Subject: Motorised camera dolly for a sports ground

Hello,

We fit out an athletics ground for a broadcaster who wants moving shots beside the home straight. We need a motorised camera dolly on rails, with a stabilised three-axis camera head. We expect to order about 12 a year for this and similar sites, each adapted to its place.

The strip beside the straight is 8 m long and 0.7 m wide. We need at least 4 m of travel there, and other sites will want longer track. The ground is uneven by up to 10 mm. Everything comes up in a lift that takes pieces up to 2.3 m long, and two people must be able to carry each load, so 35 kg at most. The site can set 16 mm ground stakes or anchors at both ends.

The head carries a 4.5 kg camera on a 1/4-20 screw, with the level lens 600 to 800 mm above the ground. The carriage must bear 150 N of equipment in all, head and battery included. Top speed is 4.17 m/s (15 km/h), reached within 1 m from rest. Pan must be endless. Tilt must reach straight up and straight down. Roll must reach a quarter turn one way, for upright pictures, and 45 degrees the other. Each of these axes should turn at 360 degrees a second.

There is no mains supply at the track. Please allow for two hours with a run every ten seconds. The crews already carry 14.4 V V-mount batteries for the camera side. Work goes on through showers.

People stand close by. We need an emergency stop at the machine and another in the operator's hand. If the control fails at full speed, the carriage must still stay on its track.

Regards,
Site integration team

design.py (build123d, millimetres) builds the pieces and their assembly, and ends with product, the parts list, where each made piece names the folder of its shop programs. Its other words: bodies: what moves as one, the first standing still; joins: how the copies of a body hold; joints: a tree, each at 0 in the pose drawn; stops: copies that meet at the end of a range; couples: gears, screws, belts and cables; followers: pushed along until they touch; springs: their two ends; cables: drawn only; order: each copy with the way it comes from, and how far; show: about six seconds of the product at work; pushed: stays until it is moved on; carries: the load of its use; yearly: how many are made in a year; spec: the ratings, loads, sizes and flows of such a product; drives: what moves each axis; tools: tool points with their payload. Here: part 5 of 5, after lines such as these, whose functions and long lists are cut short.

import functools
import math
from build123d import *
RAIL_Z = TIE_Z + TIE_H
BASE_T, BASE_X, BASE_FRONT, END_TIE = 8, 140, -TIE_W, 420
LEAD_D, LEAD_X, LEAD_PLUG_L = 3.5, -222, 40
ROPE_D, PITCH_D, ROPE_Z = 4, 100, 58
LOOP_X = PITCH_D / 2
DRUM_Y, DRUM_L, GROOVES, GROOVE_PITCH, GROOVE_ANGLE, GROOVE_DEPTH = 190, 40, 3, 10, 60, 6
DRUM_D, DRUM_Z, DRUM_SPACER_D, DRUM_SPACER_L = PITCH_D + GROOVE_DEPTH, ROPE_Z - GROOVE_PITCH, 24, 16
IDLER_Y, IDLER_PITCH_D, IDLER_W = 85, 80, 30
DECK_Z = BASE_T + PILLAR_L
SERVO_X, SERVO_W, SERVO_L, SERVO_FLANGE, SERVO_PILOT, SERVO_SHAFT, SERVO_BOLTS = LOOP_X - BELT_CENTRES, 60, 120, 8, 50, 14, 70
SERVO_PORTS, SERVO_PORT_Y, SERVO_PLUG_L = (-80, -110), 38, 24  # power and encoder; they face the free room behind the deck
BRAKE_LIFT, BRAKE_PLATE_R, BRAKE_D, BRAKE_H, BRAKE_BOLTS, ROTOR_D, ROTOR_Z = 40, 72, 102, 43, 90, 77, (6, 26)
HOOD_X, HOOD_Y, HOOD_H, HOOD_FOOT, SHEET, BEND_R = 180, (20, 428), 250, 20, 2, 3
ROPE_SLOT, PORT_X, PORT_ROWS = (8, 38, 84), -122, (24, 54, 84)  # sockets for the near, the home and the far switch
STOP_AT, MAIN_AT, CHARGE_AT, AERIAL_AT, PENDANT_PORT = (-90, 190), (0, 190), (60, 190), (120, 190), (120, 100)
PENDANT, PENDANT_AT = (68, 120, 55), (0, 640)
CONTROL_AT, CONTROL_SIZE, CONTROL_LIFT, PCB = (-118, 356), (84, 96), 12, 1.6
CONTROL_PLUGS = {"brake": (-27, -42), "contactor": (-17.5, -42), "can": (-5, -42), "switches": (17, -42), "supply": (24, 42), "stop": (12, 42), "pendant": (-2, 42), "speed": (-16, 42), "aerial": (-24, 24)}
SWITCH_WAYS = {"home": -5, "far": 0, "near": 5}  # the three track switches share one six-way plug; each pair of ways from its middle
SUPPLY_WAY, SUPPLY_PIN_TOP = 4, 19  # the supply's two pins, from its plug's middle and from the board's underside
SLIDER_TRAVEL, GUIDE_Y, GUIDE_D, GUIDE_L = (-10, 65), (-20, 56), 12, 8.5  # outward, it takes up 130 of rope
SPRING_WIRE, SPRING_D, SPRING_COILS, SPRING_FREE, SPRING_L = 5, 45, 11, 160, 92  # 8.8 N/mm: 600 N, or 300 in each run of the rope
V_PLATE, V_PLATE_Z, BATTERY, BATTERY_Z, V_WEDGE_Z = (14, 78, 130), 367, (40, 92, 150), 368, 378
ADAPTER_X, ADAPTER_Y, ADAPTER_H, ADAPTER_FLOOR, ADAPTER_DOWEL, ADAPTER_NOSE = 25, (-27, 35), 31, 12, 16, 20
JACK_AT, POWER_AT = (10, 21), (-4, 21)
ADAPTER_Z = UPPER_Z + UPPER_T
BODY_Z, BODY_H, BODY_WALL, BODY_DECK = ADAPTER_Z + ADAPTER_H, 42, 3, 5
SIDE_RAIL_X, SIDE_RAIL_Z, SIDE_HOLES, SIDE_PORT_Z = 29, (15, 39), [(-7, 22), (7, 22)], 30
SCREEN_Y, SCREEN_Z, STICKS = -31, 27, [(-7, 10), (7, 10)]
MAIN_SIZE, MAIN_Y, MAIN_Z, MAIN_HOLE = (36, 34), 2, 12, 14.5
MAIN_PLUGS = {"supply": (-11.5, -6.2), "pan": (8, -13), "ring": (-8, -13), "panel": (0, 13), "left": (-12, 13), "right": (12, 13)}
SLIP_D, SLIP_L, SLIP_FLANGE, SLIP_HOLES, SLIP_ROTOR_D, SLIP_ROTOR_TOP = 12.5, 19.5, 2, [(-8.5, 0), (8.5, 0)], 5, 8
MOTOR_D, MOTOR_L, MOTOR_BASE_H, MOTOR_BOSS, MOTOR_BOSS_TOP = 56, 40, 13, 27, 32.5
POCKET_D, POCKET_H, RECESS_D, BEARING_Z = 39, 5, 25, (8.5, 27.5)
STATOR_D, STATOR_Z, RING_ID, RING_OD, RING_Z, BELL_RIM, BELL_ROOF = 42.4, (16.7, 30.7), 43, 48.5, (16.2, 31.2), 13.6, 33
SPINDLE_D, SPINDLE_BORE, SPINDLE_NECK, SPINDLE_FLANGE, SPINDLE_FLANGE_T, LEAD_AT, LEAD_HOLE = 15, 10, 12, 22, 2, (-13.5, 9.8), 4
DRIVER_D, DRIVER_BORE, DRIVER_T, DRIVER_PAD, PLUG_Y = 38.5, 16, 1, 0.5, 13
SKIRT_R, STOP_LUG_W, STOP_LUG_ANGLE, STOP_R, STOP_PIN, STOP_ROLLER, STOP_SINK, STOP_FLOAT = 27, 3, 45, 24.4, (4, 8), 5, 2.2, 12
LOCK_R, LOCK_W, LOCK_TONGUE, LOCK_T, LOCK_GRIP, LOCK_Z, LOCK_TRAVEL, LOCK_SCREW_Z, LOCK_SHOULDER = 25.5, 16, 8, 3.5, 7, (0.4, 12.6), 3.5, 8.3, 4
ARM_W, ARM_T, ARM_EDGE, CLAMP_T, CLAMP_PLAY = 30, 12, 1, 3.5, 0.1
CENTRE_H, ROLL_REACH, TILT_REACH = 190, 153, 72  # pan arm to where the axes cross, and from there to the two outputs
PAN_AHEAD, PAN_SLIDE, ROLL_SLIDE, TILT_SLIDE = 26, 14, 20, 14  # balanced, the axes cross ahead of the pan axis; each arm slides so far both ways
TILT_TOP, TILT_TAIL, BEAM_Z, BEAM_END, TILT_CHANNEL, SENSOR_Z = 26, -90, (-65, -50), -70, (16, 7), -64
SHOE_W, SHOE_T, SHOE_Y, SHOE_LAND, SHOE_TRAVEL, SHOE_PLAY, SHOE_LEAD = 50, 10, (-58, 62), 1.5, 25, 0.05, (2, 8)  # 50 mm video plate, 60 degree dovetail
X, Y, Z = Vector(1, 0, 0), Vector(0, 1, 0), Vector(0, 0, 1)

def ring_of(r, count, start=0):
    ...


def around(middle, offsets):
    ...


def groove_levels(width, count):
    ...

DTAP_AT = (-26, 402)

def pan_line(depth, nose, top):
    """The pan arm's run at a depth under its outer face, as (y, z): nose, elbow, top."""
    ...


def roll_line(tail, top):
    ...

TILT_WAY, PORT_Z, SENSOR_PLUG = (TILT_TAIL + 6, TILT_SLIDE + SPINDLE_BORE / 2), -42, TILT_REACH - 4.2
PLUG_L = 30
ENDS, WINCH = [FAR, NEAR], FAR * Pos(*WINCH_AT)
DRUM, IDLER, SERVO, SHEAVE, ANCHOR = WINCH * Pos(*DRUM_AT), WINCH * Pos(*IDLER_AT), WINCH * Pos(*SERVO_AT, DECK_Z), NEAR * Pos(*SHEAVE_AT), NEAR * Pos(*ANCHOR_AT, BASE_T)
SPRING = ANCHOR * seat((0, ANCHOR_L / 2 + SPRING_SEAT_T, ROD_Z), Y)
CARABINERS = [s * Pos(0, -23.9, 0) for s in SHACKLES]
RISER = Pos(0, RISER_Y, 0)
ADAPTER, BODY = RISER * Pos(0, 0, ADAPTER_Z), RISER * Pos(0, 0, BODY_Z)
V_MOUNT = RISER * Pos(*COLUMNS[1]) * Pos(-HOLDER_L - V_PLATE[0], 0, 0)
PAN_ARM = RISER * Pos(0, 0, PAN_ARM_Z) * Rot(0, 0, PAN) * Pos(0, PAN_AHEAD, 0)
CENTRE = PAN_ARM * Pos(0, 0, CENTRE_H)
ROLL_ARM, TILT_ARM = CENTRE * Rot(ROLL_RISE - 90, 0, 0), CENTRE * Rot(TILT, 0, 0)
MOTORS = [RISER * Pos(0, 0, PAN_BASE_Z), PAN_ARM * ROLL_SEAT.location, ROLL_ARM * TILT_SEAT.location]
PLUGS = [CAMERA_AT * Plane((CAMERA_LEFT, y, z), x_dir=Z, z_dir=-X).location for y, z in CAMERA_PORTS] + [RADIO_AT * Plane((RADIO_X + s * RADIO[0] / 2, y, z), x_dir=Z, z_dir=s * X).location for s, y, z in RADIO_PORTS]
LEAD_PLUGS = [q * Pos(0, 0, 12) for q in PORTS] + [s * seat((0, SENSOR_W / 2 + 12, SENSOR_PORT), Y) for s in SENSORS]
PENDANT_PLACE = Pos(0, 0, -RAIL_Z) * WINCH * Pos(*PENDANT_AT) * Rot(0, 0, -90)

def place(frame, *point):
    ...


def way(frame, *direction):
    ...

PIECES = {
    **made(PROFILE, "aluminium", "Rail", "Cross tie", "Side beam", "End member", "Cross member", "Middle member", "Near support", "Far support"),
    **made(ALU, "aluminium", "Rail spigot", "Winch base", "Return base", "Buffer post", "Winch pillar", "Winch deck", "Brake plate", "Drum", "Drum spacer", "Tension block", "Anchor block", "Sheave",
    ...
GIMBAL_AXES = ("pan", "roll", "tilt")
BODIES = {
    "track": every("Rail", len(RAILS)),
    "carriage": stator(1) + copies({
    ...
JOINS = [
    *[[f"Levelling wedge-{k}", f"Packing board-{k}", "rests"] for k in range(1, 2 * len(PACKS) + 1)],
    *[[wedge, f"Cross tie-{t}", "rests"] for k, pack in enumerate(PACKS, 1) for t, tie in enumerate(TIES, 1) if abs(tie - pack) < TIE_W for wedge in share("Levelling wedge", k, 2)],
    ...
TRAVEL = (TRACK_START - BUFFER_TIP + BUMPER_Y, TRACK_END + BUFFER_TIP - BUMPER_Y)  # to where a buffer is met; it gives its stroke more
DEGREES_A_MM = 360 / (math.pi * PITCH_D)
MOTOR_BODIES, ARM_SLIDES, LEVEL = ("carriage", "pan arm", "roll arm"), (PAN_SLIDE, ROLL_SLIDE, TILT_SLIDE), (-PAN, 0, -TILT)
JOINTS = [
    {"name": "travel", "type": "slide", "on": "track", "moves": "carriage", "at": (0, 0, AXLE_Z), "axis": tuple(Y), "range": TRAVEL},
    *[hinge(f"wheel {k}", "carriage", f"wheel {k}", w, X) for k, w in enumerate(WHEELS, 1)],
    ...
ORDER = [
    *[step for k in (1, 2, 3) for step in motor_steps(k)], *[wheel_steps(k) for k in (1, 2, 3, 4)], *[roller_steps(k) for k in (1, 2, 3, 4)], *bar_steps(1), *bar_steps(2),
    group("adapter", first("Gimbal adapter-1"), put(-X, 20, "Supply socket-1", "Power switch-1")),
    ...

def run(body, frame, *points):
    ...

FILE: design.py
def cable(d, *runs, bend=None, finish="black rubber"):
    """A cable along the corners of its runs, each corner rounded."""
    marks = [m for r in runs for m in r]
    legs = [b[1] - a[1] for a, b in zip(marks, marks[1:])]
    through = [[marks[0][0], tuple(marks[0][1]), tuple(legs[0].normalized())]]
    for k, (body, at) in enumerate(marks[1:-1], 1):
        before, after = legs[k - 1], legs[k]
        room = min(before.length / (1.1 if k == 1 else 2.02), after.length / (1.1 if k == len(legs) - 1 else 2.02))
        reach = min((bend or 3.4 * d) * math.tan(math.radians(before.get_angle(after)) / 2), room)
        for leg, s in ((before, -1), (after, 1))[reach < 0.2:]:
            spot = at + leg.normalized() * (s * reach)
            if (spot - Vector(through[-1][1])).length > 0.8:
                through.append([body, tuple(spot), tuple(leg.normalized())])
    return {"d": d, "finish": finish, "through": through + [[marks[-1][0], tuple(marks[-1][1]), tuple(legs[-1].normalized())]]}


def wrap(body, mount, wheel, d, z, start, end):
    """Points of the rope round a wheel, from one angle to another; the middle one is where the wheel grips it."""
    frames = [wheel * Rot(0, 0, start + (end - start) * k / 4) for k in range(5)]
    return [[body if k == 2 else mount, tuple(place(f, d / 2, 0, z)), tuple(way(f, 0, 1, 0))] for k, f in enumerate(frames)]


def rope():
    """From the near carabiner round the sheave, then to and fro between drum and idler, to the far carabiner."""
    lean, marks = math.degrees(math.asin((PITCH_D - IDLER_PITCH_D) / 2 / (DRUM_Y - IDLER_Y))), wrap("sheave", "tensioner", SHEAVE, PITCH_D, ROPE_Z, 0, 180)
    for k, z in enumerate(groove_levels(DRUM_L, GROOVES)):
        if k:
            marks += wrap("idler", "track", IDLER, IDLER_PITCH_D, DRUM_Z + z - GROOVE_PITCH / 2, 180 + lean, 360 - lean)
        marks += wrap("drum", "track", DRUM, PITCH_D, DRUM_Z + z, -lean * (k > 0), 180 + lean * (k < GROOVES - 1))
    near, far = [place(c, *SPLICE) for c in CARABINERS]
    return {"d": ROPE_D, "finish": ROPE, "through": [["carriage", tuple(near), tuple((Vector(marks[0][1]) - near).normalized())], *marks, ["carriage", tuple(far), tuple((far - Vector(marks[-1][1])).normalized())]]}


SPLICE = (0, -180, -6)


def rope_eye(k):
    return cable(ROPE_D, run("carriage", CARABINERS[k], SPLICE, (6.5, -92, -5), (6.5, -73, -5), (-6.5, -73, -5), (-6.5, -92, -5), SPLICE), finish=ROPE)


def at_control(name, *points, aside=0, pin_top=7):
    """From a socket of the control board, straight up to the first point's height, and on."""
    x, y = around(CONTROL_AT, [CONTROL_PLUGS[name]])[0]
    return run("track", WINCH, (x + aside, y, BASE_T + CONTROL_LIFT + pin_top), (x + aside, y, points[0][2]), *points)


def to_port(name, row, height):
    """From the control board along the hood's side to a socket of the front panel."""
    x, z = CONTROL_AT[0] + CONTROL_PLUGS["switches"][0] + SWITCH_WAYS[name], BASE_T + PORT_ROWS[row]
    return cable(LEAD_D, at_control("switches", (x, 290, height), (PORT_X, 270, height), (PORT_X, 100 - 20 * row, height), (PORT_X, 80 - 15 * row, z), (PORT_X, HOOD_Y[0] + 10, z), aside=SWITCH_WAYS[name]))


def track_lead(row, sensor):
    """From a plug at the winch over the ties, inside the left rail, to a switch's plug."""
    start, end, x, low = place(LEAD_PLUGS[row], 0, 0, LEAD_PLUG_L - 8), place(LEAD_PLUGS[4 + sensor], 0, 0, LEAD_PLUG_L - 8), LEAD_X + 5 * row, RAIL_Z + LEAD_D / 2
    return cable(LEAD_D, run("track", Location(), start, start - Y * 25, (x, start.Y - 45, low + 15), (x, start.Y - 110, low), (x, end.Y + 70, low), (x, end.Y + 25, end.Z), (x + 12, end.Y, end.Z), end))


def at_main(name, aside, *points):
    x, y = MAIN_PLUGS[name]
    return run("carriage", BODY, (aside - x, MAIN_Y + y, MAIN_Z - PCB - 4), *points)


def through_motor(body, motor, aside):
    """From the driver's second socket into the hollow shaft."""
    return run(body, motor, (aside, -PLUG_Y, 0.5), (aside, -PLUG_Y, -8.5), (aside, 0, -8.5), (aside, 0, 2))


def twin(runs, d=1.5):
    """Two leads side by side: supply and return, each with its data line."""
    return [cable(d, *runs(s * 0.55 * d), finish=finish) for s, finish in ((-1, RED), (1, "black rubber"))]


def winch_wire(d, *points, finish="black rubber"):
    return cable(d, run("track", WINCH, *points), finish=finish)


RED, ROPE = "#b02018 rubber", "#c8c8c0 fabric"
PAN_WAY = pan_line(3.6, 0, 0)[1]
# Rails and leads
#   48 V, winch battery, 30 A: fuse 30 A, main switch, contactor, servo driver (35 A peak), 4 mm2 cores; driver to motor (power, encoder) and to the braking resistor
#   54.6 V, 3 A, from the charge socket: two cores to the battery's protected charging port
#   48 V, after the main switch, fuse 2 A: control board, which makes 3.3 V for its radio and CAN; coax to the aerial; home switch, 1 mA;
#     CAN and logic supply to the driver, which so keeps its count through a stop. No two of the board's plugs are alike in series and ways
#   48 V stop loop, 14 mA: stop button, pendant's stop, far and near overtravel switches, the relay's own contact and its coil in series, so that any stop stays latched
#     until the pendant's reset bridges that contact. A speed-monitor contact of the driver bridges each switch unless the carriage nears that end at over 1 m/s.
#     The relay's other contact feeds the brake's and the contactor's coils, 0.6 A, which the board switches, and which drop in 50 ms through zener clamps
#   14.4 V, V-mount battery, 10 A: D-tap lead, socket, power switch, main board, fused 4 A for pan and the body and 7 A for all beyond the slip ring; panel, receiver and focus wheel on leads of their own
#   14.4 V bus, 3 A at each motor's peak and 9.4 A in all, with three 2.5 A contacts a pole and two data lines: pan driver; through a 7 A fuse and the slip ring
#     (five 2 A ways a pole) to roll driver, tilt driver and inertial sensor, 6.3 A; each driver carries its encoder and feeds its stator
#   14.4 V, 0.25 A, on from the sensor module: transmitter, with video and control leads to the camera, which has a cell of its own
# One rope, cut to the track's length, is tied to both carabiners; its ends are listed on the carriage
CABLES = [
    rope(),
    rope_eye(0),
    rope_eye(1),
    winch_wire(4, (150, 340, 118), (150, 340, 150), (150, 250, 150), (150, 250, 30), finish=RED),
    winch_wire(4, (153, 220, 30), (153, 220, 198), (153, 310, 198), (4, 310, 198), (4, 386, 198), finish=RED),
    winch_wire(4, (0, 386, 192), (0, 290, 192), (165, 290, 192), (165, 148, 192), (165, 148, 63), finish=RED),
    winch_wire(4, (142, 158, 63), (142, 158, 130), (142, 280, 130), (-150, 280, 130), (-150, 245, 130), (-150, 245, 88), finish=RED),
    winch_wire(4, (-20, 340, 118), (-20, 340, 150), (-160, 340, 150), (-160, 232, 150), (-160, 232, 88)),
    *[winch_wire(d, (SERVO_X, DRUM_Y + SERVO_PORT_Y + SERVO_PLUG_L, DECK_Z + z), (SERVO_X, 282, DECK_Z + z), (x, 282, DECK_Z + z), (x, 255, DECK_Z + z)) for d, x, z in zip((7, 5), (-150, -141), SERVO_PORTS)],
    winch_wire(4, (-160, 255, 21), (-160, 293, 21), (-25, 293, 20)),
    winch_wire(4, (-CHARGE_AT[0], 414, 198), (-CHARGE_AT[0], 385, 198), (-CHARGE_AT[0], 385, 150), (-25, 385, 150), (-25, 385, 118)),
    cable(2, at_control("supply", (-98, 350, 198), (-4, 350, 198), (-4, 386, 198), aside=-SUPPLY_WAY, pin_top=SUPPLY_PIN_TOP), finish=RED),
    cable(2, at_control("supply", (-30, 362, 135), (-30, 362, 118), aside=SUPPLY_WAY, pin_top=SUPPLY_PIN_TOP)),
    cable(3, at_control("stop", (-106, 340, 212), (90, 340, 212), (90, 360, 198), (90, 386, 198))),
    cable(3, at_control("can", (-123, 290, 105), (-141, 275, 105), (-141, 215, 105), (-141, 215, 88))),
    cable(3, at_control("speed", (-134, 300, 98), (-158, 280, 98), (-158, 280, 60), (-158, 255, 60))),
    cable(3, at_control("brake", (-145, 290, 232), (-145, 190, 232), (LOOP_X - BRAKE_D / 2, 190, 232))),
    cable(3, at_control("contactor", (-135.5, 272, 140), (160, 272, 140), (160, 162, 140), (160, 162, 63))),
    cable(2, at_control("aerial", (-120, 395, 198), (-120, 418, 198))),
    cable(LEAD_D, at_control("pendant", (-PENDANT_PORT[0], HOOD_Y[1] - 10, BASE_T + PENDANT_PORT[1]))),
    cable(6, run("track", LEAD_PLUGS[3], (0, 0, LEAD_PLUG_L - 8), (0, 0, 70)), run("track", PENDANT_PLACE, (60, -170, 3), (0, -170, 3), (0, -120, PENDANT[2] / 2), (0, -PENDANT[1] / 2 - 18, PENDANT[2] / 2))),
    to_port("near", 0, 112), to_port("home", 1, 118), to_port("far", 2, 124),
    track_lead(0, 1), track_lead(1, 2), track_lead(2, 0),
    cable(4, run("carriage", V_MOUNT, (V_PLATE[0] + 8, DTAP_AT[0], DTAP_AT[1] - 26), (V_PLATE[0] + 8, DTAP_AT[0], 345)),
          run("carriage", RISER, (-108, -30, 328), (-112, -34, 290), (-146, -48, 292), (-140, -46, 322), (-96, -44, 300), (-84, -26, 340), (-118, 4, 385), (-104, JACK_AT[0], ADAPTER_Z + JACK_AT[1]), (-ADAPTER_X - 34, JACK_AT[0], ADAPTER_Z + JACK_AT[1])), bend=30),
    cable(1.6, run("carriage", ADAPTER, (-12, JACK_AT[0] - 1, JACK_AT[1]), (-2, JACK_AT[0] - 1, JACK_AT[1]), (-2, POWER_AT[0] + 1, POWER_AT[1]), (-9, POWER_AT[0] + 1, POWER_AT[1])), finish=RED),
    cable(1.6, at_main("supply", -2.5, (9, -4.2, -13), (-9, POWER_AT[0] - 1, -10)), finish=RED),
    cable(1.6, at_main("supply", 2.5, (14, -4.2, -13), (8, JACK_AT[0] + 1, -10), (-12, JACK_AT[0] + 1, -10))),
    *twin(lambda t: [at_main("pan", t, (t - 8, -11, -2), (t - 2, -19.5, 0.5), (t - 2, -19, 20), (t, -PLUG_Y, 32), (t, -PLUG_Y, BODY_H + 1))]),
    *twin(lambda t: [at_main("ring", t, (t + 8, -11, -2), (t + 2, -18, 0.5), (t + 2, -17, 15), (t, -4, 14.5), (t, -1, BODY_H - BODY_DECK - SLIP_L))]),
    *twin(lambda t: [at_main("panel", t, (t, 15, -3), (t, 25, 1), (t, 22, 18), (t + 10, 10, 25), (t + 10, -10, SCREEN_Z), (t + 4, -20, SCREEN_Z + 2), (t + 4, SCREEN_Y + 3, SCREEN_Z + 2))]),
    *[lead for name, s in (("right", -1), ("left", 1)) for lead in twin(lambda t: [at_main(name, t, (s * 12 + t, 15, -3), (s * 7 + t, 24, 1), (s * 7 + t, 22, 20), (s * 15 + t, -s * t, SIDE_PORT_Z), (s * SIDE_RAIL_X, -s * t, SIDE_PORT_Z))])],
    *[lead for x, z in STICKS for lead in twin(lambda t: [run("carriage", BODY, (x + t, SCREEN_Y + 9, z), (x + t, -17, z), (x / 2 + t, -17, SCREEN_Z - 2), (x / 2 + t, SCREEN_Y + 3, SCREEN_Z - 2))], 1)],
    *[cable(1, run(body, m, (x, y, POCKET_H - DRIVER_PAD), (x, y, STATOR_Z[0] - 1.5)), finish="copper") for body, m in zip(MOTOR_BODIES, MOTORS) for x, y in around(LEAD_AT, ring_of(0.9, 3))],
    *twin(lambda t: [run("pan bell", PAN_ARM, (t, -PAN_AHEAD, SLIP_ROTOR_TOP - MOTOR_L), (t, -PAN_AHEAD, 5.2)), run("pan arm", PAN_ARM, (t, PAN_WAY[0], 4.2)),
                     run("pan arm", MOTORS[1], (t, PLUG_Y, -8.5), (t, PLUG_Y, 0.5))]),
    *twin(lambda t: [through_motor("pan arm", MOTORS[1], t), run("roll arm", ROLL_ARM, *[(x, t, z) for x, z in roll_line(0, 0)[:-1]]), run("roll arm", MOTORS[2], (t, PLUG_Y, -8.5), (t, PLUG_Y, 0.5))]),
    *twin(lambda t: [through_motor("roll arm", MOTORS[2], t), run("tilt arm", TILT_ARM, (TILT_REACH - 5.4, t, 0), (SENSOR_PLUG, t - 2.4, SENSOR_Z + 10))]),
    # the transmitter's supply lead stays inboard of the roll arm's sweep, so that tilt keeps its whole range
    cable(3, run("camera", PLUGS[4], (0, 0, PLUG_L)), run("camera", TILT_ARM, (88, -31, 72), (90, 25, 50), (88, 62, -5), (SENSOR_PLUG, 58, PORT_Z)),
          run("tilt arm", TILT_ARM, (SENSOR_PLUG, ARM_W / 2 + 2, PORT_Z), (SENSOR_PLUG, 1.5, PORT_Z), (SENSOR_PLUG, 1.5, SENSOR_Z + 10)), bend=24),
    cable(4, run("camera", PLUGS[0], (0, 0, PLUG_L), (0, 0, 104)), run("camera", PLUGS[2], (0, 0, 130), (0, 0, PLUG_L)), bend=34),
    cable(3, run("camera", PLUGS[1], (0, 0, PLUG_L), (0, 0, 56)), run("camera", PLUGS[3], (0, 0, 76), (0, 0, PLUG_L)), bend=26),
]

WAYPOINTS = [(2900, 60, 0, 15, 2.2), (1200, 160, 20, -20, 1.7), (500, -30, -20, 25, 1.2), (0, 0, 0, 0, 1)]  # travel, pan, roll, tilt, seconds

product = {
    "name": "Rope-towed rail camera",
    "yearly": 12,
    "pieces": PIECES,
    "bodies": BODIES,
    "joins": JOINS,
    "joints": JOINTS,
    "stops": [{"joint": "travel", "at": TRAVEL[0], "between": ["End member-1", "Buffer-2"]}, {"joint": "travel", "at": TRAVEL[1], "between": ["End member-2", "Buffer-1"]},
              *[{"joint": "balance", "at": s * SHOE_TRAVEL, "between": ["Camera plate-1", "Release pin-1"]} for s in (-1, 1)],
              *[{"joint": "tensioner", "at": at, "between": [f"Guide bush-{k}", "Return base-1"]} for k, at in enumerate(SLIDER_TRAVEL, 1)],
              *[{"joint": f"{axis} balance", "at": s * reach, "between": [f"{axis.title()} arm-1", f"Arm knob-{k}"]} for k, (axis, reach) in enumerate(zip(GIMBAL_AXES, ARM_SLIDES), 1) for s in (-1, 1)],
              *[{"joint": f"{axis} lock", "at": at, "between": [f"Lock bolt-{k}", f"Lock screw-{k}"]} for k, axis in enumerate(GIMBAL_AXES, 1) for at in (0, LOCK_TRAVEL)],
              *[{"joint": "tilt stop", "at": s * STOP_FLOAT, "between": ["Stop roller-1", "Motor base-3"]} for s in (-1, 1)]],
    "followers": [{"joint": "tilt stop", "between": ["Stop roller-1", "Motor bell-3"], "pushed": True}],
    "springs": [{"copy": "Tension spring-1", "from": ["track", tuple(SPRING.position)], "to": ["tensioner", tuple(place(SPRING, 0, 0, SPRING_L))]}],
    "couples": [
        *[{"follows": wheel, "drive": "travel", "ratio": -DEGREES_A_MM * PITCH_D / d, "cable": True} for wheel, d in (("drum", PITCH_D), ("idler", IDLER_PITCH_D), ("sheave", PITCH_D))],
        {"follows": "servo rotor", "drive": "drum", "between": ["Motor pulley-1", "Drum pulley-1"], "belt": "Belt-1"},
        *[{"follows": f"wheel {k}", "drive": "travel", "between": [f"Wheel tread-{k}", f"Rail-{2 - k % 2}"], "friction": True} for k in (1, 2, 3, 4)]],
    "drives": [  # travel: 1.27 N m, 3.8 at its peak, x 3.6 x 0.92 on the drum's 50 mm
        {"joint": "travel", "by": ["Servo motor-1", "Servo shaft-1"], "rated": 84, "peak": 250, "speed": 4170, "brake": True},
        *[{"joint": name, "by": [f"Stator-{k}", f"Magnet ring-{k}"], "rated": 0.35, "peak": 1.0, "speed": 360} for k, name in enumerate(GIMBAL_AXES, 1)]],
    "tools": [{"on": "Camera plate-1", "at": tuple(CENTRE.position), "payload_kg": 4.5}],
    "carries": [{"on": ["Mounting plate-1"], "newtons": 150}],
    "cables": CABLES,
    "order": ORDER,
    "show": [{"move": {"travel": travel, "pan": pan, "roll": roll, "tilt": tilt}, "seconds": seconds} for travel, pan, roll, tilt, seconds in WAYPOINTS],
    "spec": {"grams": 68000, "volts": 48, "watts": 400, "mates": [["Camera screw-1", "1/4-20"]]},
}
